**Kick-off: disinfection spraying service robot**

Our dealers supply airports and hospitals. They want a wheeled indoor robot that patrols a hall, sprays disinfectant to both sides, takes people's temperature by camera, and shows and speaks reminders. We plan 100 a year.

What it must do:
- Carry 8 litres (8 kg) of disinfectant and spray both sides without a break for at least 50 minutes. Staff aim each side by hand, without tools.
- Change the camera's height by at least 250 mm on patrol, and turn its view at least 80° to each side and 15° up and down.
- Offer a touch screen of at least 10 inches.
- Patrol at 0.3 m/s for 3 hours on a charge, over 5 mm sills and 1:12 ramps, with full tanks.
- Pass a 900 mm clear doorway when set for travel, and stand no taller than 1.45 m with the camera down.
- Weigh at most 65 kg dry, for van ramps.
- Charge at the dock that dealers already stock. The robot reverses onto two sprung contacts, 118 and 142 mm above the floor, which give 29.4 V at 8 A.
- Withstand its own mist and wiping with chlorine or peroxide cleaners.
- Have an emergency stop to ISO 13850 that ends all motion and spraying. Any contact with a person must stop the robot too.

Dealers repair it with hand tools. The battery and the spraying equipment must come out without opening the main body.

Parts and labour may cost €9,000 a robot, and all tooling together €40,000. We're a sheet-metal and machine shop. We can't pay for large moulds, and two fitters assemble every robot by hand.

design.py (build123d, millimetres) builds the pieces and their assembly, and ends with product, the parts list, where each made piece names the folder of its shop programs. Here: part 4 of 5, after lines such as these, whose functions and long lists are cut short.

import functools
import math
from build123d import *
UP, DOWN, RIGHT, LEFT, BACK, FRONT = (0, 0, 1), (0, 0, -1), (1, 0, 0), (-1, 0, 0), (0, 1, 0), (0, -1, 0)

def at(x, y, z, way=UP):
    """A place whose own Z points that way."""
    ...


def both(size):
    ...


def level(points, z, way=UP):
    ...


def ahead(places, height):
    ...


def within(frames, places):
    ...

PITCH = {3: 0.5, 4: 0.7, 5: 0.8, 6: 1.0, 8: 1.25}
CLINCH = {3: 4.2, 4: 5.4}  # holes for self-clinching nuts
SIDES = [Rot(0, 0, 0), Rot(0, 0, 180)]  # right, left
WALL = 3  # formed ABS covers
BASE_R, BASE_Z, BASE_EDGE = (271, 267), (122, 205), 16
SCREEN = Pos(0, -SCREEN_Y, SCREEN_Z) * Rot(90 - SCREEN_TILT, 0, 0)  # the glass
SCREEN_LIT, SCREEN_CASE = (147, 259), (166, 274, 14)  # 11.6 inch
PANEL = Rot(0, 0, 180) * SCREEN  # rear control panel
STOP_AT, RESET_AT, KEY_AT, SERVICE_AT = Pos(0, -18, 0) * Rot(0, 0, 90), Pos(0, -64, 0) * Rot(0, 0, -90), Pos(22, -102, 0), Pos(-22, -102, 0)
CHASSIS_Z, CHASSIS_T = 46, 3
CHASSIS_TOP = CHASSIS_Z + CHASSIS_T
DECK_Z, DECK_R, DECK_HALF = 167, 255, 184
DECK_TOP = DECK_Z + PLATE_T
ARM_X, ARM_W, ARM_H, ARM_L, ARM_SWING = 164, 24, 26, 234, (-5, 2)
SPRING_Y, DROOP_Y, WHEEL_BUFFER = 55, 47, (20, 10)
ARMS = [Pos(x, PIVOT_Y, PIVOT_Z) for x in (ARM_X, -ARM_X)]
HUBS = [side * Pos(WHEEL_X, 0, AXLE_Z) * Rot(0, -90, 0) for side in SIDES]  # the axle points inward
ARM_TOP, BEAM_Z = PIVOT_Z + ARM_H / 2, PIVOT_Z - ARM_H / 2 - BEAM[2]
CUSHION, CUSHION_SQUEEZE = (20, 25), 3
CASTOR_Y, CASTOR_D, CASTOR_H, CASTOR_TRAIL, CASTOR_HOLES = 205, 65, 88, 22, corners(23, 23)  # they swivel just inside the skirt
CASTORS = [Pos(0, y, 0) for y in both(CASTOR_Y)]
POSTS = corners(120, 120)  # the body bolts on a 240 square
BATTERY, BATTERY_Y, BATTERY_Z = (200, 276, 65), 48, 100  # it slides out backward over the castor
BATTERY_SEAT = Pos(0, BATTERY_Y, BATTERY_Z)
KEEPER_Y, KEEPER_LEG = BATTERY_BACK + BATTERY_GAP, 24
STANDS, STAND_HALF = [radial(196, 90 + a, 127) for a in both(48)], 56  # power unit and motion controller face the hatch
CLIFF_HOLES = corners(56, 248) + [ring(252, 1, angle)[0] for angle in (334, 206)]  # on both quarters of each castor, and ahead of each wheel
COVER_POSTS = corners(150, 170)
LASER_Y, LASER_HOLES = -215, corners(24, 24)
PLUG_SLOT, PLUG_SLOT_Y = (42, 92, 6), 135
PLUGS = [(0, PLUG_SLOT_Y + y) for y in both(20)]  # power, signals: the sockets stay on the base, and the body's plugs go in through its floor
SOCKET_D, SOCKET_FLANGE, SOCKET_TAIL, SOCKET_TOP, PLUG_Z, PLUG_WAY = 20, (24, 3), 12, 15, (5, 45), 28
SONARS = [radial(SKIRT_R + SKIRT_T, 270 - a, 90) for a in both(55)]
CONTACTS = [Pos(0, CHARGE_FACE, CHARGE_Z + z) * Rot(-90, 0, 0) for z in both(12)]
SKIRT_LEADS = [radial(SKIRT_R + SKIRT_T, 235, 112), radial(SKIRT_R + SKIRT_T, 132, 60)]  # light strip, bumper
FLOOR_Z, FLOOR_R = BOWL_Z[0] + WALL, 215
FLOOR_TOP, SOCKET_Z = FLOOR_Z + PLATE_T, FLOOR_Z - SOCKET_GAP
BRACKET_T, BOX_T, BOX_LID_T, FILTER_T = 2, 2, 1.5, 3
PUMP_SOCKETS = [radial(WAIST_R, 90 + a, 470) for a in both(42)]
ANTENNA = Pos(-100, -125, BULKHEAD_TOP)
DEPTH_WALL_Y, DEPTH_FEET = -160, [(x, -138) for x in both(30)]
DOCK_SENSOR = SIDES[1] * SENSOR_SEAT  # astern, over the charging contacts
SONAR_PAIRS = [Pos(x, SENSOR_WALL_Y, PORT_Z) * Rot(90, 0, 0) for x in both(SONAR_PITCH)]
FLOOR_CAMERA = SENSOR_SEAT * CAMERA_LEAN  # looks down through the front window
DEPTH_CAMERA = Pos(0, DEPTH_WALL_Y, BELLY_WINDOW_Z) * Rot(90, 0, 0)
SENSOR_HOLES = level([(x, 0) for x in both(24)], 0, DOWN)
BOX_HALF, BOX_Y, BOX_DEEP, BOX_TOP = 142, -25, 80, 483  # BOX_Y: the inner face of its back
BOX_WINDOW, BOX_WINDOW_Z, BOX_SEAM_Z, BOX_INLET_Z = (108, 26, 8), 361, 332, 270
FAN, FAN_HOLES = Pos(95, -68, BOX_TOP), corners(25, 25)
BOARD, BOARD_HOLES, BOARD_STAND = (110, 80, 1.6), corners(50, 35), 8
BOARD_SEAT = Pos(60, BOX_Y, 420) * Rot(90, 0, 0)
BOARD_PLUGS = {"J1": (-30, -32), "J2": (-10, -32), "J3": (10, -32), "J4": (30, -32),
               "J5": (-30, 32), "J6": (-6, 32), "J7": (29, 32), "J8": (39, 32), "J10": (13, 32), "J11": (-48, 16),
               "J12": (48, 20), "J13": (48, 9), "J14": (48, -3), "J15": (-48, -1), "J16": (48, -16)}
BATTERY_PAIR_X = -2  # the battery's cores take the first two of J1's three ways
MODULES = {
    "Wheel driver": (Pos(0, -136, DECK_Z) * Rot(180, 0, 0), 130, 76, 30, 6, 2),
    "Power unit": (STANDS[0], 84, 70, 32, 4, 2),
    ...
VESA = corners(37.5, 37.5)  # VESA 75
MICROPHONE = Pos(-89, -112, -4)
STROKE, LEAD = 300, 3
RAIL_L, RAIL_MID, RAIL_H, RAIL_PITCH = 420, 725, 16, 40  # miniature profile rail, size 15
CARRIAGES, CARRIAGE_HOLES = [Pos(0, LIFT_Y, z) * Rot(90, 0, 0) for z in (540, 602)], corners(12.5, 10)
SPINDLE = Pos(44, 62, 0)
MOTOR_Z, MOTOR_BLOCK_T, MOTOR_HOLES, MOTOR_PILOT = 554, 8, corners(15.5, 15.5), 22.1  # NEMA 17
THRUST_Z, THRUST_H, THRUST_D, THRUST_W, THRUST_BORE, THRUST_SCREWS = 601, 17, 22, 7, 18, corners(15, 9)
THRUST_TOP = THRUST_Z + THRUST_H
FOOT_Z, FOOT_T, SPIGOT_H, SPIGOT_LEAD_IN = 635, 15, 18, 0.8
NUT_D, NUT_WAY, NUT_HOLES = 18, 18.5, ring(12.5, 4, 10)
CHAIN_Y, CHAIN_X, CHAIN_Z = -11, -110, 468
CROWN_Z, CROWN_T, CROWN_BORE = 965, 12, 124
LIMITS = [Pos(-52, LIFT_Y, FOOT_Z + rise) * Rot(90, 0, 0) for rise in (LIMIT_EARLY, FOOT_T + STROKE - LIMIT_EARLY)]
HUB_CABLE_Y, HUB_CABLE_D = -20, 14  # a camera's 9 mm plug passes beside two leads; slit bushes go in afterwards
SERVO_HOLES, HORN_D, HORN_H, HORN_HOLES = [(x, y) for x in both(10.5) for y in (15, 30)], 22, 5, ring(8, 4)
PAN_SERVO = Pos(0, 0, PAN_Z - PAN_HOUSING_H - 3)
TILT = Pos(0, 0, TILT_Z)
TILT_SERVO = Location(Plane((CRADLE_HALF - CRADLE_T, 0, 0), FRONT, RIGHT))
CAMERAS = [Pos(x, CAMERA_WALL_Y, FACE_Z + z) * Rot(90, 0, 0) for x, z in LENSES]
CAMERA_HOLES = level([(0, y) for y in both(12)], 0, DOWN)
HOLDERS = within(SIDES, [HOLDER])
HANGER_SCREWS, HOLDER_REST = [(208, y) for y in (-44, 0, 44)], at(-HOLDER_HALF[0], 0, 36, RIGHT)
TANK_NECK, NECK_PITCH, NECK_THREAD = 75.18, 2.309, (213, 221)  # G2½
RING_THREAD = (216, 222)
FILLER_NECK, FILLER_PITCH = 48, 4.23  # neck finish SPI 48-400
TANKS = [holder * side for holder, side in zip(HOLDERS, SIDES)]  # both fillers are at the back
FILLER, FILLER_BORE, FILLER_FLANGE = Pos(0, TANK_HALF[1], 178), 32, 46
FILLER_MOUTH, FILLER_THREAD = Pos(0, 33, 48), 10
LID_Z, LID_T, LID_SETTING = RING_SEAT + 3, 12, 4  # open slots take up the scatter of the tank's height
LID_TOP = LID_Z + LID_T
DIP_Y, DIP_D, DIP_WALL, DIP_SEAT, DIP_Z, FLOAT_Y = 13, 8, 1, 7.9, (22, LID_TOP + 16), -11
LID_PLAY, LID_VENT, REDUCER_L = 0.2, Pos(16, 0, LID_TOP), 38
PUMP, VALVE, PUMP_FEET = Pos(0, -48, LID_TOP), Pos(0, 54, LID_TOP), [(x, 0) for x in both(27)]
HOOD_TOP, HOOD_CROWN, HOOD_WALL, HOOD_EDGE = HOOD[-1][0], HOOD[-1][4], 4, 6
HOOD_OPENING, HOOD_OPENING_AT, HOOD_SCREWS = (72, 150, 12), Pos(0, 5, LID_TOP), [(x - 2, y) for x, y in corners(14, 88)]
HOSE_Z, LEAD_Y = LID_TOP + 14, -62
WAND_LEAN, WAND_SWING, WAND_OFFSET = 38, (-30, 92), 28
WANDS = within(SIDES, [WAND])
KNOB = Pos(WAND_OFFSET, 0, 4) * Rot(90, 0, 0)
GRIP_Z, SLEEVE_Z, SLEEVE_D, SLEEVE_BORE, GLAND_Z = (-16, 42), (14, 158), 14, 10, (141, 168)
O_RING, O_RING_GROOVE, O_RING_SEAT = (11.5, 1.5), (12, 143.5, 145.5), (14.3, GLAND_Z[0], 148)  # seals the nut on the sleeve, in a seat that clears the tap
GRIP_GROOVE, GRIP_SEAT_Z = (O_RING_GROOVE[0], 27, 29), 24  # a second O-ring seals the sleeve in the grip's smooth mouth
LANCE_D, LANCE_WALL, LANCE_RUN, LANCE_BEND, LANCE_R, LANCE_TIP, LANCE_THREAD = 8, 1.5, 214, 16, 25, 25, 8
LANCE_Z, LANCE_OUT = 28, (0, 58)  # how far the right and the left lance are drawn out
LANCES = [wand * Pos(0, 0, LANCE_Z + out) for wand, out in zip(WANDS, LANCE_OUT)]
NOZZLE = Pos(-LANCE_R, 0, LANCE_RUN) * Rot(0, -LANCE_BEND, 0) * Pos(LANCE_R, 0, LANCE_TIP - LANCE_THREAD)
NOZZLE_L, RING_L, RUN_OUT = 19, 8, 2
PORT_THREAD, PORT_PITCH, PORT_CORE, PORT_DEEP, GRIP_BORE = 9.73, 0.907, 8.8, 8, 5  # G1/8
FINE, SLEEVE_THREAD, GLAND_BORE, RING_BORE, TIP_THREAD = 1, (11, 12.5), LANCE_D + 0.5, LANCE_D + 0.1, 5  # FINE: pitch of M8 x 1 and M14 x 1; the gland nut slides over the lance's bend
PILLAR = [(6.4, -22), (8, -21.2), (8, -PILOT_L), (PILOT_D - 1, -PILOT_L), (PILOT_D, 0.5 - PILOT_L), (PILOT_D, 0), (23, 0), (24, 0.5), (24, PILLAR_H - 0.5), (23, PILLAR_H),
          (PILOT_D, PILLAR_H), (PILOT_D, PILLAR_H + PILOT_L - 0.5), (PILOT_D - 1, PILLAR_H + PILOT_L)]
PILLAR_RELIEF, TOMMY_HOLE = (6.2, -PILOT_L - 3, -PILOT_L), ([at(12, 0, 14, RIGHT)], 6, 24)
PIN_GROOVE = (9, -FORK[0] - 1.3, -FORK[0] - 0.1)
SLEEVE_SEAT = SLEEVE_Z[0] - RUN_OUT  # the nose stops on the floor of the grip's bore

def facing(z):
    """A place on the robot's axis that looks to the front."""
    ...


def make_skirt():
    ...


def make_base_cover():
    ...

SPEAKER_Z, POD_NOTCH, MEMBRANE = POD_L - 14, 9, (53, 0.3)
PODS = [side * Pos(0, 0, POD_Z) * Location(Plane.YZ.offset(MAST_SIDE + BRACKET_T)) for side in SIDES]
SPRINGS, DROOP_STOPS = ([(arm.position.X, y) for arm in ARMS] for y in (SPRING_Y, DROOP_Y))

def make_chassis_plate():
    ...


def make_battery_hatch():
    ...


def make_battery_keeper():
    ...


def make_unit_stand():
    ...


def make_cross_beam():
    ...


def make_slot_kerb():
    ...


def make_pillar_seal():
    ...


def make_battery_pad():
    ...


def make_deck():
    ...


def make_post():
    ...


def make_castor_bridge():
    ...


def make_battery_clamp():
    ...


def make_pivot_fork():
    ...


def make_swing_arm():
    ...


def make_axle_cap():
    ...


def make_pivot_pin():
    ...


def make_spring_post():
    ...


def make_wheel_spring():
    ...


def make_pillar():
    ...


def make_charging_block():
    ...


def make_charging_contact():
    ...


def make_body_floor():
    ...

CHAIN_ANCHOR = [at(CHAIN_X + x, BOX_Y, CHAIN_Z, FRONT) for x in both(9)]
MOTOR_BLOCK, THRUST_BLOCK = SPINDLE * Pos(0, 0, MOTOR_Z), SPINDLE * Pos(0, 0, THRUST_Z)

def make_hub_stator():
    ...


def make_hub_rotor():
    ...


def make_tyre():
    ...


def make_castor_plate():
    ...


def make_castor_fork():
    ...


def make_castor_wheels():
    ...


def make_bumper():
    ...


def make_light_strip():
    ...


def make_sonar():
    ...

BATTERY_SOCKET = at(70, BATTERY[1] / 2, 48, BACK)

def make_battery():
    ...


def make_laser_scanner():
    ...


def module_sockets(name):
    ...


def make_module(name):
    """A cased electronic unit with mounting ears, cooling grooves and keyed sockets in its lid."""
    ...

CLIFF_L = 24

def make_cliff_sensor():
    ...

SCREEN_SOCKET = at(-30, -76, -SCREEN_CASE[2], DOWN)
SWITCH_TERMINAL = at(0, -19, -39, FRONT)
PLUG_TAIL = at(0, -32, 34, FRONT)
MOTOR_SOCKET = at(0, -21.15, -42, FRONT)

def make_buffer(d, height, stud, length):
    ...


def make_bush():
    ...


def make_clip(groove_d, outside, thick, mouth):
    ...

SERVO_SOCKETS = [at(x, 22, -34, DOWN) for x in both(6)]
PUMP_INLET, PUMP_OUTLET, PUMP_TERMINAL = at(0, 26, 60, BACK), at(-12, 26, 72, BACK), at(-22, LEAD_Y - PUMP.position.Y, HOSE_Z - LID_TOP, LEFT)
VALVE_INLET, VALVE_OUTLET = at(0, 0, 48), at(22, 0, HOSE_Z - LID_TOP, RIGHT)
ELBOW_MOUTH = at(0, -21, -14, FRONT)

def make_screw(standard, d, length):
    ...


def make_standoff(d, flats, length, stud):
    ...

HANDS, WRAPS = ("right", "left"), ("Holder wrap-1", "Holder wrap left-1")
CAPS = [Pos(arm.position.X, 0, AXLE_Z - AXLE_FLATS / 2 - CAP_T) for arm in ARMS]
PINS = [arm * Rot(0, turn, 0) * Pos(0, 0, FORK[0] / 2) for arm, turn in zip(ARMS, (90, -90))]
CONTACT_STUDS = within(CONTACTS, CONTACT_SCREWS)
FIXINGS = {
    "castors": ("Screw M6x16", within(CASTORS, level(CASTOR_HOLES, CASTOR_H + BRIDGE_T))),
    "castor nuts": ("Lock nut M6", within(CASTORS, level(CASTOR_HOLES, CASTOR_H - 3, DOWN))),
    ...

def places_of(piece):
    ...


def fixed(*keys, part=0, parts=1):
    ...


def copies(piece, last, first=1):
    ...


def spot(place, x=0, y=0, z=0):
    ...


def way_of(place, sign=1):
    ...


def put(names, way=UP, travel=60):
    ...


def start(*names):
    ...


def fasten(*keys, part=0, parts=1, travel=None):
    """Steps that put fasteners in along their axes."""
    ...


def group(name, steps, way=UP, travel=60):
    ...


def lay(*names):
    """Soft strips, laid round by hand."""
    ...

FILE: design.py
def lift_steps():
    spindle = (start("Thrust block-1") + put(["Thrust bearing outer-1", "Thrust bearing inner-1"]) + put(["Thrust bearing outer-2", "Thrust bearing inner-2"])
               + put("Thrust cover-1") + fasten("thrust cover") + put(["Lead screw-1", "Lead nut-1"]) + put("Bearing nut-1", DOWN) + put("Coupling-1", DOWN))
    motor = start("Motor block-1") + put(["Lift motor-1", "Motor shaft-1"], DOWN) + fasten("motor")
    slide = (start("Neck foot-1") + put("Slide bracket-1", DOWN) + fasten("foot") + put("Chain end moving-1", DOWN) + fasten("chain end")
             + put("Neck tube-1") + fasten("neck foot"))
    collar = start("Neck collar-1") + fasten("collar inserts") + put("Wiper-1") + lay("Collar seal-1")
    crown = (start("Mast crown-1") + put(["Top bearing outer-1", "Top bearing inner-1"], DOWN) + put("Lift buffer-2", DOWN) + group("collar", collar) + fasten("collar"))
    lift = (start("Lift plate-1") + put("Rail-1", FRONT) + fasten("rail") + put("Carriage-2", DOWN, 130) + put("Carriage-1", DOWN, 80)
            + put(copies("Limit switch", 2), FRONT) + fasten("limits") + put("Stop block-1", FRONT) + fasten("stop block") + put("Lift buffer-1")
            + group("spindle", spindle, FRONT) + group("lift motor", motor, DOWN, 100) + fasten("blocks")
            + group("neck slide", slide, UP, 460) + fasten("carriages", "lead nut") + group("crown", crown, UP, 130) + fasten("crown"))
    return group("lift", lift, UP, 430) + fasten("lift")


def head_steps():
    servo = start("Servo plate-1") + put(["Servo case-1", "Servo horn-1"], DOWN) + fasten("pan servo")
    idler = start("Idler housing-1") + put(["Idler bearing outer-1", "Idler bearing inner-1"], RIGHT)
    pan = (start("Pan housing-1") + put(copies("Pan stop pin", 2), UP, 20) + put(["Pan bearing outer-1", "Pan bearing inner-1"]) + put("Pan retainer-1") + fasten("retainer") + put("Pan hub-1")
           + put("Pan spacer-1", DOWN, 30) + put("Circlip-1", DOWN, 30) + group("pan servo", servo, DOWN) + fasten("servo plate", "pan horn") + put("Tilt cradle-1") + fasten("cradle")
           + put("Cable bush-2") + put("Cable bush-4", DOWN)
           + [{"put": ["Servo case-2", "Servo horn-2"], "path": [[-10, 0, 0], [0, 0, 80]]}] + fasten("tilt servo") + group("idler", idler, LEFT) + fasten("idler"))
    cameras = start("Camera plate-1") + fasten("head nuts") + put(["Thermal camera-1", "Visible camera-1"], FRONT) + fasten("cameras")
    face = start("Face pane-1") + put(["Thermal window-1", "Camera window-1"], BACK)
    head = (start("Head shell-1") + fasten("head inserts") + group("face", face, FRONT) + group("cameras", cameras, BACK, 130)
            + put("Yoke-1", DOWN) + put("Cable bush-3", DOWN) + fasten("head") + put("Head back-1", BACK) + fasten("head back", travel=40))
    return (group("pan unit", pan, UP, 80) + fasten("neck top") + put("Post cover-1", UP, 100) + fasten("post cover", travel=25)
            + put("Drive trunnion-1", RIGHT) + fasten("tilt horn", travel=25) + put("Idler trunnion-1", LEFT) + group("head", head, UP, 100) + fasten("yoke")
            + put("Arm cover-1", RIGHT) + put("Arm cover-2", LEFT) + fasten("arm covers"))


def cover_steps():
    steps = []
    for n, way in enumerate((RIGHT, LEFT), 1):
        holder = start(f"Holder back-{n}") + put(WRAPS[n - 1], way_of(HOLDERS[n - 1]), 250) + put(f"Holder rest-{n}", way_of(HOLDERS[n - 1] * HOLDER_REST, -1))
        steps += group(f"holder {n}", holder, way, 120)
    steps += fasten("hangers") + put(copies("Hanger seal", 4, 3))
    steps += group("belly", start("Belly-1") + put("Belly window-1", DOWN, 100) + put("Torso seal-1"), UP, 540) + fasten("belly")
    back = start("Waist back-1") + put("Vent filter-1", FRONT)
    for n, plug in enumerate(PUMP_SOCKETS, 1):
        back += put(f"Pump plug-{n}", way_of(plug), 20) + put(f"Panel nut M12-{n}", way_of(plug, -1), 20)
    steps += group("waist front", start("Waist front-1") + put("Chin-1", FRONT), FRONT, 300) + group("waist back", back, BACK, 300) + fasten("waist")
    for k, (hand, way) in enumerate(zip(HANDS, (RIGHT, LEFT))):
        pod = (start(f"Speaker pod-{k + 1}") + [step for name in ("Speaker membrane", "Speaker") for step in put(f"{name}-{k + 1}", way_of(PODS[k], -1), 110)]
               + fasten("speakers", part=k, parts=2, travel=110) + lay(f"Pod seal-{k + 1}"))
        steps += group(f"{hand} side", start(f"Side plate {hand}-1") + fasten("pod nuts", part=k, parts=2) + group(f"{hand} pod", pod, way) + fasten("pods", part=k, parts=2), way)
    front = (start("Torso front-1") + put("Screen surround-1", FRONT) + fasten("surround inserts") + put("Screen gasket-1", way_of(SCREEN, -1), 30)
             + put(["Screen-1", "Microphone-1"], way_of(SCREEN, -1), 30) + put("Screen plate-1", way_of(SCREEN, -1), 30) + fasten("screen")
             + put(copies("Side seal", 2) + copies("Top seal", 2), BACK, 10))
    out, inward = way_of(PANEL), way_of(PANEL, -1)
    panel = (start("Control panel-1") + put(["Stop button body-1", "Stop button head-1"], out) + put(["Key switch body-1", "Key switch lock-1"], out)
             + put(["Reset button body-1", "Reset button cap-1"], out) + put("Service socket-1", out) + put(copies("Panel nut M22", 3) + ["Panel nut M20-3"], inward)
             + put(["Stop button contacts-1", "Key switch contacts-1", "Reset button contacts-1"], inward))
    return (steps + fasten("sides") + group("torso front", front, FRONT, 200) + fasten("torso front")
            + group("torso back", start("Torso back-1") + group("control panel", panel, BACK, 90), BACK, 200) + fasten("panel", travel=60))


def sprayer_steps(k):
    n, half = k + 1, {"part": k, "parts": 2}
    up, down, along, back, knob = way_of(HOLDERS[k]), way_of(HOLDERS[k], -1), way_of(WANDS[k]), way_of(WANDS[k], -1), way_of(WANDS[k] * KNOB)
    inserts, across = fixed("hood inserts", **half), Plane(HOLDERS[k]).y_dir
    hood = (start(f"Pump hood-{n}") + [{"put": [name], "path": [Vector(up) * 6, across * (-y / 2), Vector(down) * 30]} for name, (_, y) in zip(inserts, HOOD_SCREWS)]
            + put(inserts[len(HOOD_SCREWS):], down, 170) + put(f"Wand post-{n}", up) + fasten("wand posts", "knob nuts", **half))
    collar = start(f"Lid collar-{n}") + put(f"Screw ring-{n}", up) + put(f"Tank gasket-{n}", down)
    head = (start(f"Tank lid-{n}") + put([f"Dip tube-{n}", f"Float switch-{n}"], down) + group(f"lid collar {n}", collar, down, 240) + put(f"Suction filter-{n}", down)
            + put([f"{name}-{n}" for name in ("Tube reducer", "Tank vent", "Pump", "Valve")], up) + fasten("pumps", **half) + group(f"hood {n}", hood, up, 100) + fasten("hoods", **half))
    sleeve = start(f"Lance sleeve-{n}") + put(f"O-ring-{n}", along, 20) + put(f"O-ring-{n + 2}", back, 20)
    lance = (start(f"Lance-{n}") + put(f"Gland washer-{n}", back, 140) + put(f"Stop ring-{n}", back)
             + [{"put": [f"Gland {name}-{n}"], "along": f"Lance-{n}"} for name in ("packing", "nut")]
             + group(f"sleeve {n}", sleeve, back, 140) + put(f"Nozzle body-{n}", way_of(LANCES[k] * NOZZLE)) + put(f"Spray tip-{n}", way_of(LANCES[k] * NOZZLE))
             + put(f"Wand grip-{n}", back) + group(f"clamp {n}", start(f"Wand clamp-{n}") + fasten("grip inserts", **half), back) + fasten("grips", **half) + put(f"Elbow-{n}", back))
    tank = start(f"Tank-{n}") + put([f"Filler neck-{n}", f"Filler cap-{n}"], BACK) + group(f"pump head {n}", head, up, 245)
    return (group(f"sprayer {n}", tank, up, 250) + fasten("lids", **half)
            + group(f"wand {n}", lance, knob) + fasten("knob washers", **half) + put(f"Star knob-{n}", knob))


# ---- Cables and hoses
def lead(d, *stops, finish="black rubber"):
    """A cable along straight runs between the stops, bent round each corner. A name among the stops is the body that carries those after it."""
    body, points = "base", []
    for stop in stops:
        if isinstance(stop, str):
            body = stop
        else:
            points.append((body, Vector(*stop)))
    runs = [b - a for (_, a), (_, b) in zip(points, points[1:])]
    want = [0, *(4 * d * math.tan(math.radians(a.get_angle(b)) / 2) for a, b in zip(runs, runs[1:])), 0]
    room = [min(1, (run.length - 1) / (a + b or 1)) for run, a, b in zip(runs, want, want[1:])]
    cuts = [0, *(w * min(a, b) for w, a, b in zip(want[1:], room, room[1:])), 0]
    through = []
    for k, run in enumerate(runs):
        way = run.normalized()
        through += [[points[k][0], points[k][1] + way * cuts[k], way], [points[k + 1][0], points[k + 1][1] - way * cuts[k + 1], way]]
    return {"d": d, "finish": finish, "through": through}


def twin(d, apart, *stops):
    """A red and a black single core side by side."""
    return [lead(d, *[Vector(*stop) + Vector(apart) * (side * d / 2) for stop in stops], finish=colour) for side, colour in zip(both(1), ("red plastic", BLACK))]


def socket(name, k, stand=66):
    """The floor of a unit's socket, and the point over it where the cable turns."""
    place, high = MODULES[name][0], MODULES[name][3]
    return [spot(place, *module_sockets(name)[k], z) for z in (high - 4, stand)]


def into(name, k, stand=66):
    return socket(name, k, stand)[::-1]


def header(name, stand=66):
    return [spot(BOARD_SEAT, *BOARD_PLUGS[name], z) for z in (BOARD_STAND + BOARD[2], stand)]


def rearward(x, y=32, row=0):
    """Out through the box's rear window, in one of three rows, and on past the chain guard."""
    return [(x, end, BOX_WINDOW_Z + 7 * row) for end in (BOX_Y - 66, y)]


def down_to(name, k):
    """From the control box to a unit on the body's floor."""
    end = socket(name, k)[0]
    return [*rearward(*end[:2]), end]


def left_loom(n, k):
    """The nth lead of the loom that runs from the front, down the left side, to socket k of the motion controller."""
    shift = Vector(4 * (n % 2), 0, 4 * (n // 2))
    return [Vector(p) + shift for p in ((-145, -150, 126), (-145, 15, 126), (-126, 70, 74), (-84, 96, 70), (-84, 185, 70), (-128, 214, 70))] + into("Motion controller", k, 54)


def base_cables():
    power, signal = [Vector(x, y, SOCKET_Z - SOCKET_TAIL) for x, y in PLUGS]
    battery, (light, bumper), over = BATTERY_SEAT * BATTERY_SOCKET, SKIRT_LEADS, DECK_TOP + 12
    front_left, rear_left, front_right, rear_right, right, left = [[(x, y, CHASSIS_Z + CLIFF_L + rise) for rise in (0, 24)] for x, y in CLIFF_HOLES]

    def from_right(z):
        return [(165, -150, z), (110, -190, z), (-110, -190, z)]

    def up_to(plug, x, y):
        return [(x, plug.Y + y, over), plug + (x, y, 0)]

    def over_deck(name, k):
        floor, turn = socket(name, k, 56)
        return [floor, turn, (*turn[:2], over)]

    return [
        *twin(4.5, UP, spot(battery, z=-5), spot(battery, z=45), *into("Power unit", 7, 58)),
        *twin(2.5, (1, -1, 0), *over_deck("Power unit", 4), (110, 145, over), *up_to(power, 0, 0)),
        *twin(4, (0.7, -0.8, 0), *socket("Power unit", 3, 58), (128, 214, 82), (88, 182, 80), (88, 95, 80), (124, 62, 86), (124, 20, 110), (124, -97, 110),
              *into("Wheel driver", 5, 57)),
        lead(4, *socket("Power unit", 0, 54), (128, 210, 72), (88, 178, 72), (88, 95, 72), (130, 60, 78), (130, 20, 104), (130, -97, 104), *into("Wheel driver", 3, 63),
             finish="blue plastic"),  # brake release
        lead(4, *socket("Power unit", 2, 58), (115, 226, 88), (70, 243, 82), (-70, 243, 82), (-115, 228, 88), *into("Motion controller", 1, 60), finish="red plastic"),
        lead(4, *over_deck("Power unit", 5), (140, 155, over), *up_to(signal, 5, 0), finish="yellow plastic"),
        lead(4, *over_deck("Motion controller", 11), (-130, 155, over), *up_to(signal, 0, 5)),
        lead(3, spot(bumper, z=-6), spot(bumper, z=-24), (-222, 116, 80), (-222, 116, over), (-150, 146, over), *up_to(signal, -5, 0), finish="yellow plastic"),
        lead(3, spot(light, z=-6), spot(light, z=-24), (-200, -140, 145), (-200, -140, over), (-120, -70, over), (-45, 140, over), *up_to(signal, 0, -5)),
        *[lead(6, "swing arms", spot(hub, z=56), spot(hub, z=97), "base", (s * 118, -97, 98), *into("Wheel driver", k, DECK_Z - 98)) for hub, s, k in zip(HUBS, (1, -1), (4, 1))],
        *[lead(2.5, spot(stud, z=-30), spot(stud, z=-52), (120, 212, z), *into("Power unit", k, 52)) for stud, z, k in zip(CONTACT_STUDS[::2], (122, 132), (1, 6))],
        lead(3, *socket("Wheel driver", 6, 52), (-110, -172, 118), *left_loom(0, 0)),
        lead(3, (0, LASER_Y, DECK_TOP + 4), (0, LASER_Y, 140), (-110, -190, 140), *left_loom(7, 8)),
        lead(3, *front_left, (-100, -205, 110), *left_loom(1, 3)),
        lead(3, *front_right, (-50, -230, 112), (-104, -198, 118), *left_loom(6, 9)),
        lead(3, *left, (-205, -140, 120), (-165, -178, 130), *left_loom(2, 4)),
        lead(3, *right, *from_right(128), *left_loom(3, 5)),
        lead(3, *rear_left, (-100, 236, 94), *into("Motion controller", 2, 62)),
        lead(3, *rear_right, (-52, 254, 94), (-112, 232, 97), *into("Motion controller", 10, 62)),
        lead(3, spot(SONARS[0], z=-20), spot(SONARS[0], z=-34), (186, -135, 125), *from_right(133), *left_loom(5, 6)),
        lead(3, spot(SONARS[1], z=-20), spot(SONARS[1], z=-34), (-186, -140, 128), (-162, -174, 135), *left_loom(4, 7)),
    ]


def body_cables():
    run = BOX_Y - 66
    stop, key, reset = (PANEL * place * SWITCH_TERMINAL for place in (STOP_AT, KEY_AT, RESET_AT))
    motor, screen, microphone = MOTOR_BLOCK * MOTOR_SOCKET, SCREEN * SCREEN_SOCKET, SCREEN * MICROPHONE
    (right, left), sonars = PUMP_SOCKETS, within(SIDES, SONAR_PAIRS)

    def signal(x, y):
        return [(x, PLUGS[1][1] + y, SOCKET_Z + PLUG_Z[1] + z) for z in (52, 0)]

    def forward(x):
        return [(x, run, 340), (x, -130, 340)]

    def plugged(sensor, x=0):
        return [spot(sensor, x, z=-40), spot(sensor, x, z=4)]

    def to_chain(x, y, z):
        return [(CHAIN_X + x, y, CHAIN_Z + z), (CHAIN_X + x, CHAIN_Y + 12, CHAIN_Z + z)]

    return [
        *twin(2.5, RIGHT, *[Vector(p) + (BATTERY_PAIR_X, 0, 0) for p in header("J1")], *rearward(44, row=-1),
              (*PLUGS[0], BOX_WINDOW_Z), (*PLUGS[0], SOCKET_Z + PLUG_Z[1])),
        lead(4, *socket("Computer", 11), *rearward(44, row=1), (10, 140, BOX_WINDOW_Z), *signal(0, 5)),
        *[core for plug, name, d in (("J2", "Converter 12 V", 2.5), ("J3", "Converter 5 V", 2)) for k, x in enumerate(both(4))
          for core in twin(d, RIGHT, *[Vector(p) + (x, 0, 0) for p in header(plug)], *down_to(name, k))],
        lead(6.5, *header("J4"), *into("Safety relay", 5)),
        lead(4, *header("J16"), *rearward(100, 76), (-30, 76, 340), *into("Converter 24 V", 0, 70), finish="red plastic"),
        lead(4, *socket("Safety relay", 3, 72), *rearward(120, 82), (-20, 82, 330), *into("Converter 24 V", 1, 60), finish="red plastic"),
        lead(3, *socket("Converter 24 V", 2, 50), (-22, 85, 300), (-22, 140, 335), *signal(0, -5)),
        lead(5, *socket("Safety relay", 4), *rearward(110, 165), (30, 165, BOX_WINDOW_Z), *signal(5, 0), finish="yellow plastic"),
        lead(5, *header("J5"), *rearward(75, 45), (110, 80, 420), spot(right, z=-50), spot(right, z=-12)),
        lead(5, *header("J6"), *rearward(53, 50), (-110, 60, 440), spot(left, z=-50), spot(left, z=-12)),
        lead(5.5, *header("J7", 72), *into("Computer", 12, 72), finish="red plastic"),
        lead(2.5, *header("J8", BOX_Y - FAN.position.Y), spot(FAN)),
        lead(3, *header("J11", 58), *into("Computer", 10, 58)),
        lead(4, *header("J13", 52), *into("Router", 2, 52), finish="red plastic"),
        lead(4, *header("J14", 46), *into("Voice module", 3, 46), finish="red plastic"),
        lead(4, *socket("Computer", 7), *into("Router", 0), finish="blue plastic"),
        lead(3, *socket("Router", 1, 60), (-78, -85, 500), spot(ANTENNA, z=-38), spot(ANTENNA, z=-12)),
        lead(3, *socket("Computer", 8, 58), *into("Voice module", 1, 58)),
        lead(5, *socket("Safety relay", 1), *rearward(105, 60), (-10, 70, 400), (-33, 104, 450), (-33, 104, 790), spot(stop, z=15), spot(stop, z=-4), finish="yellow plastic"),
        lead(4, *socket("Safety relay", 0), *rearward(115, 68), (25, 74, 400), (33, 112, 450), (33, 112, 745), spot(reset, z=15), spot(reset, z=-4), finish="yellow plastic"),
        lead(4, spot(key, z=-4), spot(key, z=50), (-20, 125, 450), *signal(-5, 0)),
        lead(5, *socket("Safety relay", 2), *rearward(95), *into("Stepper driver", 4, 55), finish="red plastic"),
        lead(3, *socket("Computer", 13), *rearward(43), *into("Stepper driver", 3, 55)),
        lead(5, *socket("Stepper driver", 0, 42), spot(motor, z=22), spot(motor, z=-4)),
        *[lead(3, spot(limit, -6, 0, 3), spot(limit, -out, 0, 3), (-52 - out, 72, 600), (-62, 66 - out / 2, 555), (-62, 66 - out / 2, 490), *into("Stepper driver", k, 48))
          for limit, out, k in zip(LIMITS, (28, 36), (1, 2))],
        lead(5, *socket("Computer", 9), (-52, run, 600), spot(screen, -2.5, z=55), spot(screen, -2.5, z=-4)),
        lead(4, *header("J12", 60), (-20, -85, 445), (-20, -85, 600), spot(screen, 3, z=48), spot(screen, 3, z=-4), finish="red plastic"),
        lead(4, *socket("Computer", 6), (-12, run, 420), (-12, run, 500), spot(DEPTH_CAMERA, z=DEPTH_WALL_Y - run), spot(DEPTH_CAMERA, z=4)),
        lead(4, *socket("Computer", 4), *forward(-12), *plugged(FLOOR_CAMERA)),
        lead(3, *socket("Computer", 5), *rearward(36, row=1), (24, 100, 335), (24, 172, 315), *plugged(DOCK_SENSOR)),
        lead(3, *header("J15"), *forward(12), *plugged(sonars[1], 2)),
        lead(3, *header("J15"), *rearward(34, row=-1), (-28, 100, 372), *plugged(sonars[3], 2)),
        *[lead(3, *plugged(first, -2)[::-1], *plugged(second)) for second, first in (sonars[:2], sonars[2:])],
        *[lead(3, *socket("Voice module", k, 55), (x, -80, 560), (s * 77, -80, 620), (s * 77, 0, 700), spot(pod, 0, -10, 4.5), spot(pod, 0, -10, SPEAKER_Z - 33))
          for k, x, s, pod in zip((4, 0), (-44, -100), (1, -1), PODS)],
        *[lead(1.2, *[(px + x, py, pz) for px, py, pz in socket("Voice module", 2, 55)], (x - 63, -80, 600), spot(microphone, x, z=-45), spot(microphone, x), finish=colour)
          for x, colour in zip(both(1), ("red plastic", "black plastic"))],
        lead(4, *socket("Computer", 3), *rearward(37, 60), (22, 130, 450), (22, 130, 650), spot(PANEL * SERVICE_AT, z=-38), spot(PANEL * SERVICE_AT, z=-12)),
        *[lead(3.2, *socket("Computer", k), *rearward(x, y), *to_chain(side, y, -4)) for k, x, y, side in ((1, 29, 32, 4), (2, 33, 37, -4))],
        lead(4.5, *header("J10"), *rearward(48, 42), *to_chain(0, 42, 4)),
    ]

def neck_cables():
    (bus_in, bus_out), tilt = within([PAN_SERVO], SERVO_SOCKETS), TILT * TILT_SERVO * SERVO_SOCKETS[1]

    def through_hub(x, y):
        return ["pan", (x, HUB_CABLE_Y + y, 990), (x, HUB_CABLE_Y + y, 1092)]

    return [
        lead(16, (CHAIN_X, CHAIN_Y, CHAIN_Z - 10), (CHAIN_X, CHAIN_Y, 255), "neck", (0, CHAIN_Y, 255), (0, CHAIN_Y, FOOT_Z - 20), finish="black plastic"),  # drag chain
        lead(4.5, "neck", (0, CHAIN_Y + 4, FOOT_Z), (0, CHAIN_Y + 4, 700), spot(bus_in, z=60), spot(bus_in, z=-4)),
        lead(3.5, "neck", spot(bus_out, z=-4), spot(bus_out, z=70), (0, -25, 930), *through_hub(0, 2), spot(tilt, z=20), spot(tilt, z=-4)),
        *[lead(3.2, "neck", (x, CHAIN_Y, FOOT_Z), (x, CHAIN_Y, 820), (x, 30, 880), (x, -42, 940), *through_hub(x, -1.4), (x - 8, -16, 1140), (x, 0, 1170),
               "head", (x, 0, 1218), spot(TILT * camera, z=-28), spot(TILT * camera, z=4)) for x, camera in zip((1.8, -1.8), CAMERAS)],
    ]


def sprayer_cables(k):
    holder, plug, mouth = HOLDERS[k], PUMP_SOCKETS[k] * PLUG_TAIL, WANDS[k] * Pos(0, 0, GRIP_Z[0]) * ELBOW_MOUTH

    def on(*points):
        return [spot(holder, *point) for point in points]

    inlet, outlet, terminal = (spot(PUMP * place) for place in (PUMP_INLET, PUMP_OUTLET, PUMP_TERMINAL))
    valve_in, valve_out = (spot(VALVE * place) for place in (VALVE_INLET, VALVE_OUTLET))
    round_waist = [(-224, 112, 480), (-205, 165, 405)] if k else [(244, -72, 515), (244, 55, 505), (224, 112, 480), (205, 165, 405)]
    return [
        lead(6, *on((0, DIP_Y, LID_TOP + REDUCER_L), (0, DIP_Y, inlet[2]), inlet), finish="clear"),
        lead(6, *on(outlet, (*valve_in[:2], outlet[2]), valve_in), finish="clear"),
        lead(6, *on(valve_out, (78, valve_out[1], HOSE_Z), (68, 24, 192), (66, -50, 192), (64, -88, 272), (26, -104, 338), (-60, -92, 360)),
             f"{HANDS[k]} wand", spot(mouth, z=42), spot(mouth)),
        lead(5, *on(terminal, (-70, LEAD_Y, HOSE_Z), (-68, -92, 232)), *round_waist, spot(plug, z=38), spot(plug)),
        lead(2.5, *on((0, FLOAT_Y, LID_TOP), (0, FLOAT_Y, 266), (-30, -22, 268), (-36, LEAD_Y, 268), (-22, LEAD_Y, 268))),
        lead(2.5, *on((-13, valve_in[1], 280), (-38, valve_in[1], 280), (-38, LEAD_Y, 273), (-22, LEAD_Y, 273))),
    ]


# ---- Parts list
def made(material, finish, *names):
    return {name: {"folder": name.lower().replace(" ", "_"), "material": material, "finish": finish} for name in names}


def unit(bought, material, finish, grams, threads=(), **more):
    return {"bought": bought, "material": material, "finish": finish, "grams": grams, **({"threads": list(threads)} if threads else {}), **more}


def threads(places, d, length, male=False, pitch=None):
    return [{"male": male, "d": d, "pitch": pitch or PITCH[d], "from": spot(place), "to": spot(place, z=-length)} for place in places]


WHITE, GREY, BLACK, STAINLESS = "#f2f1ec paint", "#8d8781 paint", "black plastic", "stainless steel 316"
ORIGIN = [Pos()]
HUB_MOTOR = "brushless hub servo motor 170 mm, 24 V 150 W, 5 N m, with tyre, 1024-line encoder and spring brake"
CASTOR = "twin-wheel swivel castor 65 mm, top plate 60 x 60, 60 kg"
SERVO = "bus servo 12 V, metal gears 212:1, 12-bit magnetic encoder, 1.5 N m rated, 3 N m stall"
STEPPER = "hybrid stepper motor 42.3 x 48 with socket, 24 V 2 A, 0.55 N m"
LEAD_SCREW = "trapezoidal lead screw Tr12 x 3 with machined ends and flanged nut"
GUIDE = "profile rail and two carriages, miniature 15, 420 long, 4.61 kN"
THRUST_BEARING, THIN_BEARING = "angular contact bearing 708, 8 x 22 x 7", "sealed stainless ball bearing 6812, 60 x 78 x 10"
STOP_BUTTON, KEY_SWITCH = "emergency stop button 22 mm, 40 mm head, twist release", "panel key switch 22 mm, 3 positions, maintained"
RESET_BUTTON, TANK_FILLER = "flush push button 22 mm, momentary, 1 NO", "weld-on angled filler neck with lined screw cap 48-400"
PIECES = {
    **made("ABS", WHITE, "Base cover", "Lower body", "Shoulder", "Belly", "Torso front", "Torso back", "Speaker pod"),
    **made("ABS", GREY, "Waist front", "Waist back"),
    **made("ABS", "white plastic", "Lap strip"),
    **made("PA12", WHITE, "Chin", "Neck collar", "Post cover", "Head shell", "Head back", "Arm cover"),
    **made("PA12", "#0b0e16 paint", "Screen surround", "Wand post", "Wand clamp", "Charging block"),
    **made("PA12", GREY, "Control panel"),
    **made("HDPE", "#e8500e plastic", "Pump hood"),
    **made("acrylic", "#1c1714 plastic", "Belly window", "Face pane"),  # black, clear to infrared
    **made("acrylic", "#68645e plastic", "Dock window"),
    **made("mild steel S235", GREY, "Chassis plate", "Skirt", "Battery hatch"),
    **made("mild steel S235", "zinc steel", "Castor bridge", "Angle tab", "Thrust cover", "Pan retainer", "Camera plate", "Camera bracket"),
    **made("steel C45", "zinc steel", "Axle cap"),
    **made("aluminium 5052-H32", "aluminium", "Battery clamp", "Battery keeper", "Unit stand", "Lower sensor stand", "Depth camera stand", "Control box", "Control box lid", "Board cover",
           "Side plate right", "Side plate left", "Screen plate", "Servo plate", "Tilt cradle", "Yoke", "Socket bridge", "Chain guard"),
    **made("aluminium 6061-T6", "aluminium", "Deck", "Body floor", "Bulkhead", "Lift plate", "Slide bracket", "Pivot fork", "Swing arm", "Spring post", "Pillar", "Belly post",
           "Cross beam", "Stop block", "Motor block", "Thrust block", "Neck foot", "Mast crown", "Pan housing", "Pan hub", "Drive trunnion", "Idler trunnion", "Idler housing"),
    **made("aluminium 6063-T6", "aluminium", "Post", "Strut", "Mast"),
    **made("aluminium 6063-T6", WHITE, "Neck tube"),
    **made(STAINLESS, GREY, "Holder wrap", "Holder wrap left", "Holder back"),
    **made(STAINLESS, "stainless steel", "Pivot pin", "Dip tube", "Lance sleeve", "Lance", "Stop ring", "Gland washer", "Nozzle body", "Pan spacer"),
    **made("PVC", BLACK, "Wand grip", "Gland nut"),  # rigid; bears chlorine and peroxide
    **made("PVC", "white plastic", "Tank lid", "Lid collar"),
    **made("HDPE", "#d9d5c8 plastic", "Tank"),
    **made("rubber EPDM", "black rubber", "Tank gasket"),
    **made("foam", "black rubber", "Screen gasket", "Battery pad", "Pillar seal", "Slot kerb", "Hanger seal", "Socket gasket"),  # closed-cell EPDM
    **made("felt", "grey", "Wiper"),
    **made("foam", "dark grey", "Dust filter", "Vent filter", "Floor filter"),
    **made("copper", "nickel", "Charging contact"),
    **made("spring steel", "zinc steel", "Wheel spring"),
    **made("FR4", "green", "Spray board"),
    "Hub stator": unit(HUB_MOTOR, "steel", "black paint", 1500),
    "Hub rotor": unit(HUB_MOTOR, "aluminium", "black paint", 1000),
    "Tyre": unit(HUB_MOTOR, "rubber", "black rubber", 430),
    "Castor plate": unit(CASTOR, "zinc steel", "zinc steel", 100),
    "Castor fork": unit(CASTOR, "zinc steel", "black paint", 150),
    "Castor wheels": unit(CASTOR, "polyurethane on nylon", BLACK, 150),
    "Bumper": unit("pressure-sensitive safety edge 31 x 18.5, four-wire, self-adhesive, 1730 long", "rubber EPDM", "black rubber", 600),
    **{f"{name} seal": unit(f"self-adhesive foam tape 6 x 2, closed-cell EPDM, {length} long", "foam", finish, length / 500)
       for name, length, finish in (("Waist", 740, "grey"), ("Pod", 250, "white"), ("Collar", 460, "white"))},
    "Torso seal": unit("self-adhesive foam strip 6 x 8, closed-cell EPDM, 1230 long", "foam", "grey", 10),
    **{f"{name} seal": unit(f"H-section sealing strip 10 x 4.6 for 3 mm sheet, white EPDM, {length} long", "rubber EPDM", "#f2f1ec plastic", grams)
       for name, length, grams in (("Side", 93, 2.6), ("Top", 210, 5.7))},
    "Light strip": unit("red LED strip 24 V 4 W in a silicone sleeve 17 x 4, self-adhesive", "silicone", "#c8465a plastic", 50),
    "Sonar": unit("ultrasonic range sensor 5 V, 20 mm, in a rubber collar", "rubber", "dark grey plastic", 12),
    "Sonar pair": unit("ultrasonic range sensor with sender and receiver, 5 V, RS-485", "abs", BLACK, 22, threads(SENSOR_HOLES, 3, 7)),
    "Cliff sensor": unit("infrared cliff sensor 5 V, M12 x 1, range 20 to 150", "pbt", BLACK, 8, threads(ORIGIN, 12, CLIFF_L, True, 1)),
    "Antenna": unit("panel antenna 2.4 and 5 GHz, stud M12 x 1, with coaxial lead", "abs", BLACK, 25, threads(ORIGIN, 12, 12, True, 1)),
    "Battery": unit("lithium-ion battery pack 7S, 25.9 V 28 Ah, with protection board, thermistor and handle", "steel", "blue paint", 6000),
    "Laser scanner": unit("laser scanner 5 V 2 W, 360 degrees, 25 m", "pc", BLACK, 190, threads(level(LASER_HOLES, 0, DOWN), 3, 7)),
    "Wheel driver": unit("dual hub motor driver 20 to 36 V, 2 x 15 A, with brake outputs and a separately fed brake release input, CAN", "aluminium", "black paint", 400),
    "Power unit": unit("power distribution unit 18 to 32 V with 30 A main fuse, 20, 10, 10, 3 and 2 A branch fuses, main switch, drive contactor, charge relay "
                       "and buffered brake release", "pa6", "grey plastic", 260),
    "Motion controller": unit("motion controller 9 to 36 V 3 W with inertial sensor, CAN", "aluminium", "aluminium", 140),
    "Computer": unit("fanless embedded computer 12 V 25 W with 8 USB, 2 RS-485, CAN, 2 LAN and HDMI", "aluminium", "dark grey paint", 700),
    "Safety relay": unit("two-channel safety relay 24 V with inputs for stop button and safety edge, 3 NO 6 A, monitored reset", "pa6", "yellow plastic", 160),
    "Router": unit("wireless router 12 V 4 W with antenna socket", "aluminium", "black paint", 130),
    "Voice module": unit("voice module with 2 x 5 W amplifier, 5 V", "abs", BLACK, 50),
    "Converter 12 V": unit("DC converter 18-36 V to 12 V 10 A, fused", "aluminium", "aluminium", 220),
    "Converter 5 V": unit("DC converter 18-36 V to 5 V 5 A, fused", "aluminium", "aluminium", 70),
    "Converter 24 V": unit("buck-boost DC converter 18-36 V to 24 V 1.5 A, fused", "aluminium", "aluminium", 70),
    "Stepper driver": unit("stepper driver 18 to 36 V 2.2 A with limit inputs, RS-485", "aluminium", "black paint", 110),
    "Dock sensor": unit("infrared docking sensor 5 V, USB", "abs", BLACK, 50, threads(SENSOR_HOLES, 3, 7)),
    "Floor camera": unit("stereo depth camera 5 V 2 W, short range, USB", "aluminium", "black paint", 90, threads(SENSOR_HOLES, 3, 7)),
    "Depth camera": unit("structured-light depth camera 5 V 2.5 W, USB", "abs", BLACK, 240, threads(SENSOR_HOLES, 3, 7)),
    "Thermal camera": unit("thermal camera core 384 x 288, 5 V 1.5 W, USB", "aluminium", "black paint", 90, threads(CAMERA_HOLES, 3, 7)),
    "Visible camera": unit("camera module 1080p, 5 V 1 W, USB", "aluminium", "black paint", 50, threads(CAMERA_HOLES, 3, 7)),
    "Thermal window": unit("germanium window 30 x 2", "germanium", "#3a3038 plastic", 7.5),
    "Camera window": unit("glass window 30 x 2", "glass", "clear", 3.5),
    "Screen": unit("touch screen 11.6 inch in a steel tray, 12 V 8 W, VESA 75", "steel and glass", "#b4cffa plastic", 750, threads(level(VESA, -SCREEN_CASE[2], DOWN), 4, 8)),
    "Microphone": unit("electret microphone 6 x 5", "aluminium", "aluminium", 0.4),
    "Speaker": unit("voice loudspeaker, square frame 52, 8 ohm, 5 W", "zinc steel", "black paint", 106),
    "Speaker membrane": unit("self-adhesive water-repellent acoustic membrane, woven polyester, 53 across", "PET", BLACK, 0.3),
    "Fan": unit("axial fan 60 x 60 x 15, 12 V 1.5 W", "pbt", BLACK, 40),
    "Stop button body": unit(STOP_BUTTON, "pa6", "yellow plastic", 14, threads(ORIGIN, 22, 15, True, 1.5)),
    "Stop button head": unit(STOP_BUTTON, "pa6", "red plastic", 14),
    "Key switch body": unit(KEY_SWITCH, "pa6", BLACK, 12, threads(ORIGIN, 22, 15, True, 1.5)),
    "Key switch lock": unit(KEY_SWITCH, "zinc alloy", "chrome", 24),
    "Stop button contacts": unit(STOP_BUTTON, "pa6", "grey plastic", 28),
    "Key switch contacts": unit(KEY_SWITCH, "pa6", "grey plastic", 28),
    "Reset button body": unit(RESET_BUTTON, "pa6", BLACK, 12, threads(ORIGIN, 22, 15, True, 1.5)),
    "Reset button cap": unit(RESET_BUTTON, "pa6", "blue plastic", 1.5),
    "Reset button contacts": unit(RESET_BUTTON, "pa6", "grey plastic", 20),
    "Body socket": unit("keyed round panel socket M20, 2 contacts of 15 A and 12 of 3 A", "zinc alloy", "nickel", 20,
                        threads(ORIGIN + [Pos(0, 0, SOCKET_TOP)], SOCKET_D, SOCKET_TAIL, True, 1)),
    "Body plug": unit("keyed round cable plug with screw ring M20, 2 pins of 15 A and 12 of 3 A", "zinc alloy", "nickel", 25,
                      threads([Pos(0, 0, SOCKET_TOP)], SOCKET_D, SOCKET_TOP - PLUG_Z[0], False, 1)),  # power and signals are keyed differently
    "Service socket": unit("network service socket M20 with cap", "pa6", BLACK, 12, threads(ORIGIN, 20, 12, True, 1)),
    "Pump plug": unit("sealed panel connector M12 with angled plug, 5 pins, 4 A", "brass and tpu", BLACK, 28, threads(ORIGIN, 12, 12, True, 1)),
    **{f"Panel nut M{d}": unit(f"panel nut M{d} x {pitch}", "brass", "nickel", d / 4, threads([Pos(0, 0, 4)], d, 4, False, pitch)) for d, pitch in ((12, 1), (20, 1), (22, 1.5))},
    "Gusset": unit("corner bracket 28 x 28 for 30 mm profile", "aluminium", "aluminium", 20),
    "Slot nut": unit("T-slot nut with spring ball for 30 mm profile, slot 8, M5", "mild steel", "zinc steel", 9, threads([Pos(0, 0, -1)], 5, 7.2)),
    "Rail": unit(GUIDE, "bearing steel", "ground steel", 445),
    "Carriage": unit(GUIDE, "bearing steel", "ground steel", 59, threads(level(CARRIAGE_HOLES, RAIL_H), 3, 5)),
    "Lift motor": unit(STEPPER, "laminated steel", "black paint", 366, threads(level(MOTOR_HOLES, 0), 3, 5)),
    "Motor shaft": unit(STEPPER, "stainless steel 303", "ground steel", 4),
    "Coupling": unit("clamp shaft coupling 19 x 25, bores 5 and 8", "aluminium", "aluminium", 17),
    "Lead screw": unit(LEAD_SCREW, "steel C45", "rolled steel", 270, threads([Pos(0, 0, CROWN_Z - 2)], 12, CROWN_Z - 2 - THRUST_TOP, True, LEAD)
                       + threads([Pos(0, 0, THRUST_TOP - 2 * THRUST_W)], 8, 12, True, 1)),
    "Lead nut": unit(LEAD_SCREW, "bronze", "brass", 50, threads([Pos(0, 0, 19)], 12, 24, False, LEAD) + threads(level(NUT_HOLES, 0), 3, 5)),
    "Bearing nut": unit("bearing lock nut M8 x 1 with collar", "steel", "blackened steel", 6, threads(ORIGIN, 8, 10, False, 1)),
    "Thrust bearing outer": unit(THRUST_BEARING, "bearing steel", "ground steel", 8),
    "Thrust bearing inner": unit(THRUST_BEARING, "bearing steel", "ground steel", 4),
    "Pan bearing outer": unit(THIN_BEARING, "stainless steel 420", "ground steel", 62),
    "Pan bearing inner": unit(THIN_BEARING, "stainless steel 420", "ground steel", 42),
    **{f"{name} bearing {race}": {"bought": f"BEARING {size}"} for name, size in (("Top", 688), ("Idler", 6800)) for race in ("outer", "inner")},
    "Limit switch": unit("flat inductive limit switch 24 V, range 3 mm on all metals", "pbt", BLACK, 5),
    "Chain end moving": unit("drag chain end bracket 10 x 15, flanged", "pa6", BLACK, 8),
    "Chain end fixed": unit("drag chain end bracket 10 x 15, side mounting", "pa6", BLACK, 9, threads(ahead(CHAIN_ANCHOR, -BOX_T), 3, 8)),
    "Wheel buffer": unit("rubber buffer 20 x 10, stud M6 x 12", "rubber", "black rubber", 10, threads(ORIGIN, 6, 12, True)),
    "Wheel cushion": unit("rubber buffer 20 x 25, 40 Shore A, 23 N/mm, stud M6 x 12", "rubber", "black rubber", 16, threads(ORIGIN, 6, 12, True)),
    "Lift buffer": unit("rubber buffer 15 x 15, stud M4", "rubber", "black rubber", 5, threads(ORIGIN, 4, 10, True)),
    "Bush": unit("flanged plain bush 12 x 14 x 12, flange 20, plastic", "filled pa6 with solid lubricant", "dark grey plastic", 0.94),
    "Cable bush": unit("slit, ribbed push-in cable bush for a 14 mm hole", "rubber", "black rubber", 0.6),
    "Pan stop pin": {"bought": "ISO2338 3x16"},
    "Edge strip": unit("edge protecting strip for 2 mm sheet, 255 long", "rubber EPDM", "black rubber", 3.5),
    "Holder rest": {"bought": "FOOT 12x3"},
    "E-clip": {"bought": "DIN6799 9"},
    "Circlip": unit("external circlip 60 x 2, DIN 471", "spring steel", "blackened steel", 13, flexible=True),
    "Servo case": unit(SERVO, "aluminium", "black paint", 76, threads(level(SERVO_HOLES, 0), 3, 6)),
    "Servo horn": unit(SERVO, "aluminium", "aluminium", 6, threads(level(HORN_HOLES, HORN_H), 3, HORN_H - 0.3)),
    "Pump": unit("diaphragm pump 12 V 10 W, 3 bar, with relief valve, 6 mm push-in ports", "pp", BLACK, 190),
    "Valve": unit("solenoid valve 2/2 for liquids, 12 V 3 W, shut without current, 6 mm push-in ports", "pp", BLACK, 70),
    "Float switch": unit("float level switch, stem 220, M8 with sealing collar", "pp", "white plastic", 16, threads([Pos(0, 0, LID_TOP)], 8, LID_T, True)),
    "Suction filter": unit("suction filter with toothed collet for 8 mm tube", "pp", "white plastic", 3),
    "Tube reducer": unit("push-in reducer, 8 to 6 mm tube", "pp", "white plastic", 6),
    "Tank vent": unit("screw-in membrane vent M6, passes air and holds liquid", "pp", "white plastic", 1, threads(ORIGIN, 6, 12, True)),
    "Elbow": unit("push-in elbow fitting G1/8, 6 mm tube", "pp", BLACK, 6, threads([Pos(0, 0, 6)], PORT_THREAD, 6, True, PORT_PITCH)),
    "Spray tip": unit("misting nozzle tip 0.3 mm, M5, with seal", STAINLESS, "stainless steel", 3, threads(ORIGIN, 5, 5, True)),
    "Gland packing": unit("gland sealing insert for 8 mm, 12.4 x 7", "rubber EPDM", "black rubber", 0.6),
    "O-ring": {"bought": "ORING 11.5x1.5", "material": "rubber EPDM"},
    "Screw ring": unit("ribbed union nut G2½", "pp", "white plastic", 16, threads([Pos(0, 0, RING_THREAD[1])], TANK_NECK, RING_THREAD[1] - RING_THREAD[0], False, NECK_PITCH)),
    "Filler neck": unit(TANK_FILLER, "HDPE", "#d9d5c8 plastic", 25, threads([FILLER_MOUTH], FILLER_NECK, FILLER_THREAD + 3, True, FILLER_PITCH)),
    "Filler cap": unit(TANK_FILLER, "pp", BLACK, 12, threads(ORIGIN, FILLER_NECK, FILLER_THREAD, False, FILLER_PITCH)),
    "Star knob": unit("star knob 25, M6x30 stud, DIN 6336", "pa6, glass-filled", BLACK, 14, threads(ORIGIN, 6, 30, True)),
    "Knob washer": unit("large washer M6, 6.4 x 18 x 1.6, ISO 7093", STAINLESS, "stainless steel", 2.8),
    "Spring washer": unit("conical spring washer M4, 4.3 x 9 x 1, DIN 6796", "spring steel", "zinc steel", 0.4),
    "Flanged insert": unit("knurled heat-set insert M4 x 4 with 9 mm flange", "brass", "brass", 0.7, threads([Pos(0, 0, 1)], 4, HOOD_WALL + 1)),
    "Cover insert": unit("knurled heat-set insert M4 x 3 with 9 mm flange", "brass", "brass", 0.6, threads([Pos(0, 0, 1)], 4, WALL + 1)),
    "Contact screw M4x30": {"bought": "ISO10642 M4x30", "material": "brass", "finish": "nickel"},
    "Thumb screw": unit("knurled thumb screw M4 x 12, low", STAINLESS, "stainless steel", 6, threads(ORIGIN, 4, 12, True)),
    **{f"{name} standoff": unit(f"male-female hexagon standoff M{d} x {length} + {stud}, brass", "brass", "brass", grams,
                                threads(ORIGIN, d, stud, True) + threads([Pos(0, 0, length)], d, stud))
       for name, d, length, stud, grams in (("Cover", 4, 30, 8, 11), ("Lid", 4, BOX_DEEP, 6, 29), ("Board", 3, BOARD_STAND, 6, 1.8))},
    "Thick washer": unit("thick washer M8, 8.4 x 21 x 4, DIN 7349", "mild steel", "zinc steel", 9),
    **{name: {"bought": f"{standard} {name.split()[-1]}", **({"material": STAINLESS} if kind in ("Screw", "Lock nut") else {})} for name, _ in FIXINGS.values()
       for kind, standard in (("Screw", "ISO7380"), ("Cap screw", "ISO4762"), ("Countersunk screw", "ISO10642"), ("Lock nut", "ISO10511"), ("Insert", "INSERT")) if name.startswith(kind)},
    "Tapping screw": {"bought": "TAPPING 2.9x9.5"},
    "Set screw": {"bought": "ISO4026 M4x6", "material": STAINLESS},
    **{f"Clinch nut M{d}": {"bought": f"CLINCH M{d}"} for d in CLINCH},
}
PLANNED_THREADS = {
    "Pillar": threads([Pos(0, 0, PILLAR_RELIEF[1])], 8, PILLAR_RELIEF[1] - PILLAR[0][1], True),
    "Post": threads([Pos(0, 0, DECK_Z - CHASSIS_TOP)], 8, 20),
    "Wand grip": threads([Pos(0, 0, GRIP_SEAT_Z)], SLEEVE_D, GRIP_SEAT_Z - SLEEVE_Z[0], False, FINE),
    "Lance sleeve": (threads([at(0, 0, SLEEVE_Z[0], DOWN)], SLEEVE_D, SLEEVE_THREAD[0], True, FINE)
                     + threads([at(0, 0, SLEEVE_Z[1])], SLEEVE_D, SLEEVE_THREAD[1], True, FINE)),
    "Gland nut": threads([at(0, 0, O_RING_SEAT[2], DOWN)], SLEEVE_D, SLEEVE_Z[1] + RUN_OUT - O_RING_SEAT[2], False, FINE),
    "Tank": threads([Pos(0, 0, NECK_THREAD[1])], TANK_NECK, NECK_THREAD[1] - NECK_THREAD[0], True, NECK_PITCH),
    "Lance": threads(ahead([NOZZLE], LANCE_THREAD), LANCE_D, LANCE_THREAD + RUN_OUT, True, FINE),
    "Nozzle body": threads([at(0, 0, 0, DOWN)], LANCE_D, LANCE_THREAD + RUN_OUT, False, FINE),
}
for piece_name, planned in PLANNED_THREADS.items():
    PIECES[piece_name]["threads"] = planned


# ---- What moves
def side_bodies(k):
    n, hand, end, half = k + 1, HANDS[k], ("front", "rear")[k], {"part": k, "parts": 2}
    return {
        f"{hand} wheel": [f"Hub rotor-{n}", f"Tyre-{n}"],
        f"{end} castor": [f"Castor fork-{n}"],
        f"{end} roller": [f"Castor wheels-{n}"],
        f"{hand} wand": [f"{name}-{n}" for name in ("Wand clamp", "Wand grip", "Elbow", "Lance sleeve", "Gland nut", "Gland washer", "Gland packing", "O-ring")]
        + [f"O-ring-{n + 2}"] + fixed("grip inserts", "grips", **half),
        f"{hand} lance": [f"{name}-{n}" for name in ("Lance", "Stop ring", "Nozzle body", "Spray tip")],
        f"{hand} cap": [f"Filler cap-{n}"],
    }


def side_joints(k):
    n, hand, end = k + 1, HANDS[k], ("front", "rear")[k]
    return [
        {"name": f"{hand} wheel", "type": "hinge", "on": "swing arms", "moves": f"{hand} wheel", "at": spot(HUBS[k]), "axis": RIGHT},
        {"name": f"{end} castor", "type": "hinge", "on": "base", "moves": f"{end} castor", "at": spot(CASTORS[k], z=CASTOR_H - 10), "axis": UP},
        {"name": f"{end} roller", "type": "hinge", "on": f"{end} castor", "moves": f"{end} roller", "at": spot(CASTORS[k], 0, CASTOR_TRAIL, CASTOR_D / 2), "axis": RIGHT},
        {"name": f"{hand} cap", "type": "screw", "on": "base", "moves": f"{hand} cap", "at": spot(TANKS[k] * FILLER * FILLER_MOUTH, z=-FILLER_THREAD / 2), "axis": way_of(TANKS[k]),
         "pitch": FILLER_PITCH, "range": [0, 900], "comes_out": True},
        {"name": f"{hand} wand", "type": "hinge", "on": "base", "moves": f"{hand} wand", "at": spot(WANDS[k] * KNOB), "axis": way_of(WANDS[k] * KNOB, -1), "range": WAND_SWING,
         "holds_by": [f"Knob washer-{n}", f"Wand clamp-{n}"]},  # the star knob presses the washer
        {"name": f"{hand} lance", "type": "slide", "on": f"{hand} wand", "moves": f"{hand} lance", "at": spot(WANDS[k], z=SLEEVE_Z[1]), "axis": way_of(WANDS[k]),
         "range": [end - LANCE_Z - LANCE_OUT[k] for end in (SLEEVE_SEAT, SLEEVE_Z[1] - RING_L)], "holds_by": [f"Gland packing-{n}", f"Lance-{n}"]},  # the gland nut squeezes it
    ]


def side_joins(n):
    return [
        *[[f"Bush-{k}", f"Swing arm-{n}", "press"] for k in (2 * n - 1, 2 * n)],
        [WRAPS[n - 1], f"Holder back-{n}", "weld"],  # TIG, stitched
        [f"Dip tube-{n}", f"Tank lid-{n}", "press"],
        *[[f"{name}-{n}", f"Dip tube-{n}", "press"] for name in ("Suction filter", "Tube reducer")],  # toothed collets bite on the tube
        [f"Stop ring-{n}", f"Lance-{n}", "solder"],  # silver-brazed with a torch
        [f"Lid collar-{n}", f"Tank lid-{n}", "glue"],  # solvent cement
        [f"Filler neck-{n}", f"Tank-{n}", "weld"],  # hot plate
        *[[f"{a}-{n}", f"{b}-{n}", "glue"] for a, b in (("Tank gasket", "Lid collar"), ("Holder rest", "Holder back"), ("Dock window", "Lower body"), ("Lap strip", "Lower body"),
                                                        ("Shoulder", "Lap strip"), ("Waist seal", "Shoulder"), ("Pod seal", "Speaker pod"), ("Speaker membrane", "Speaker pod"))],
        [f"Hanger seal-{n}", "Bulkhead-1", "glue"], [f"Hanger seal-{n + 2}", f"Holder back-{n}", "glue"],
        *[[f"{name} seal-{n}", "Torso front-1", "glue"] for name in ("Side", "Top")],
        [f"Lance sleeve-{n}", f"Wand grip-{n}", "glue"],  # epoxy in the seat above the O-ring locks it against the gland nut's torque
        # Knurled inserts are melted in and nuts are clinched
        *[[name, host, "press"] for key, host in (("hood inserts", f"Pump hood-{n}"), ("grip inserts", f"Wand clamp-{n}"),
                                                  ("lower body inserts", f"Lower body-{n}"), ("stand nuts", f"Unit stand-{n}"),
                                                  ("pod nuts", f"Side plate {HANDS[n - 1]}-1")) for name in fixed(key, part=n - 1, parts=2)],
    ]


def each(piece, places):
    return [place * piece for place in places]


def screws(name):
    standard, size = PIECES[name]["bought"].split(" M")
    return each(make_screw(standard, *map(int, size.split("x"))), places_of(name))


if __name__ == "__main__":
    thrust_bearings = [SPINDLE * Pos(0, 0, THRUST_TOP - k * THRUST_W) for k in (2, 1)]
    assembly = Compound(children=[
        Pos(0, 0, CHASSIS_Z) * make_chassis_plate(),  # Chassis plate-1
        Pos() * make_skirt(),  # Skirt-1
        Pos() * make_bumper(),  # Bumper-1
        Pos() * make_light_strip(),  # Light strip-1
        *each(make_sonar(), SONARS),  # Sonar
        *each(make_cliff_sensor(), level(CLIFF_HOLES, CHASSIS_Z, DOWN)),  # Cliff sensor
        Pos() * make_charging_block(),  # Charging block-1
        *each(make_charging_contact(), CONTACTS),  # Charging contact
        *each(make_castor_bridge(), CASTORS),  # Castor bridge
        *each(make_castor_plate(), CASTORS),  # Castor plate
        *each(make_castor_fork(), CASTORS),  # Castor fork
        *each(make_castor_wheels(), within(CASTORS, [at(0, CASTOR_TRAIL, CASTOR_D / 2, RIGHT)])),  # Castor wheels
        *each(make_pivot_fork(), ARMS),  # Pivot fork
        *each(make_swing_arm(), ARMS),  # Swing arm
        Pos() * make_cross_beam(),  # Cross beam-1
        *each(make_bush(), within(ARMS, [at(x, 0, 0, (x, 0, 0)) for x in both(ARM_W / 2)])),  # Bush
        *each(make_pivot_pin(), PINS),  # Pivot pin
        *each(make_clip(9, 18.5, 1.1, 7.6), within(PINS, [Pos(0, 0, PIN_GROOVE[1] + 0.05) * Rot(0, 0, 90)])),  # E-clip
        *each(make_axle_cap(), CAPS),  # Axle cap
        *each(make_hub_stator(), HUBS),  # Hub stator
        *each(make_hub_rotor(), HUBS),  # Hub rotor
        *each(make_tyre(), HUBS),  # Tyre
        *each(make_buffer(*WHEEL_BUFFER, 6, 12), level(DROOP_STOPS, CHASSIS_TOP)),  # Wheel buffer
        *each(make_buffer(*CUSHION, 6, 12), level(SPRINGS, ARM_TOP)),  # Wheel cushion
        *each(make_wheel_spring(), level(SPRINGS, ARM_TOP)),  # Wheel spring
        *each(make_spring_post(), level(SPRINGS, DECK_Z)),  # Spring post
        *each(make_post(), level(POSTS, CHASSIS_TOP)),  # Post
        BATTERY_SEAT * make_battery(),  # Battery-1
        Pos() * make_battery_hatch(),  # Battery hatch-1
        Pos(0, KEEPER_Y, 0) * facing(BATTERY_Z + 14) * make_battery_pad(),  # Battery pad-1
        Pos() * make_battery_clamp(),  # Battery clamp-1
        Pos() * make_battery_keeper(),  # Battery keeper-1
        *each(make_unit_stand(), STANDS),  # Unit stand
        Pos(0, 0, DECK_Z) * make_deck(),  # Deck-1
        Pos(0, LASER_Y, DECK_TOP) * make_laser_scanner(),  # Laser scanner-1
        MODULES["Wheel driver"][0] * make_module("Wheel driver"),  # Wheel driver-1
        MODULES["Power unit"][0] * make_module("Power unit"),  # Power unit-1
        MODULES["Motion controller"][0] * make_module("Motion controller"),  # Motion controller-1
        MODULES["Computer"][0] * make_module("Computer"),  # Computer-1
        MODULES["Safety relay"][0] * make_module("Safety relay"),  # Safety relay-1
        MODULES["Router"][0] * make_module("Router"),  # Router-1
        MODULES["Voice module"][0] * make_module("Voice module"),  # Voice module-1
        MODULES["Converter 12 V"][0] * make_module("Converter 12 V"),  # Converter 12 V-1
        MODULES["Converter 5 V"][0] * make_module("Converter 5 V"),  # Converter 5 V-1
        MODULES["Converter 24 V"][0] * make_module("Converter 24 V"),  # Converter 24 V-1
        MODULES["Stepper driver"][0] * make_module("Stepper driver"),  # Stepper driver-1
        *each(make_standoff(4, 7, 30, 8), level(COVER_POSTS, DECK_TOP)),  # Cover standoff
        *each(make_pillar(), level(POSTS, DECK_TOP)),  # Pillar
        Pos() * make_base_cover(),  # Base cover-1
        *each(make_pillar_seal(), level(POSTS, BASE_Z[1])),  # Pillar seal
        Pos(0, PLUG_SLOT_Y, BASE_Z[1]) * make_slot_kerb(),  # Slot kerb-1
        Pos(0, 0, FLOOR_Z) * make_body_floor(),  # Body floor-1
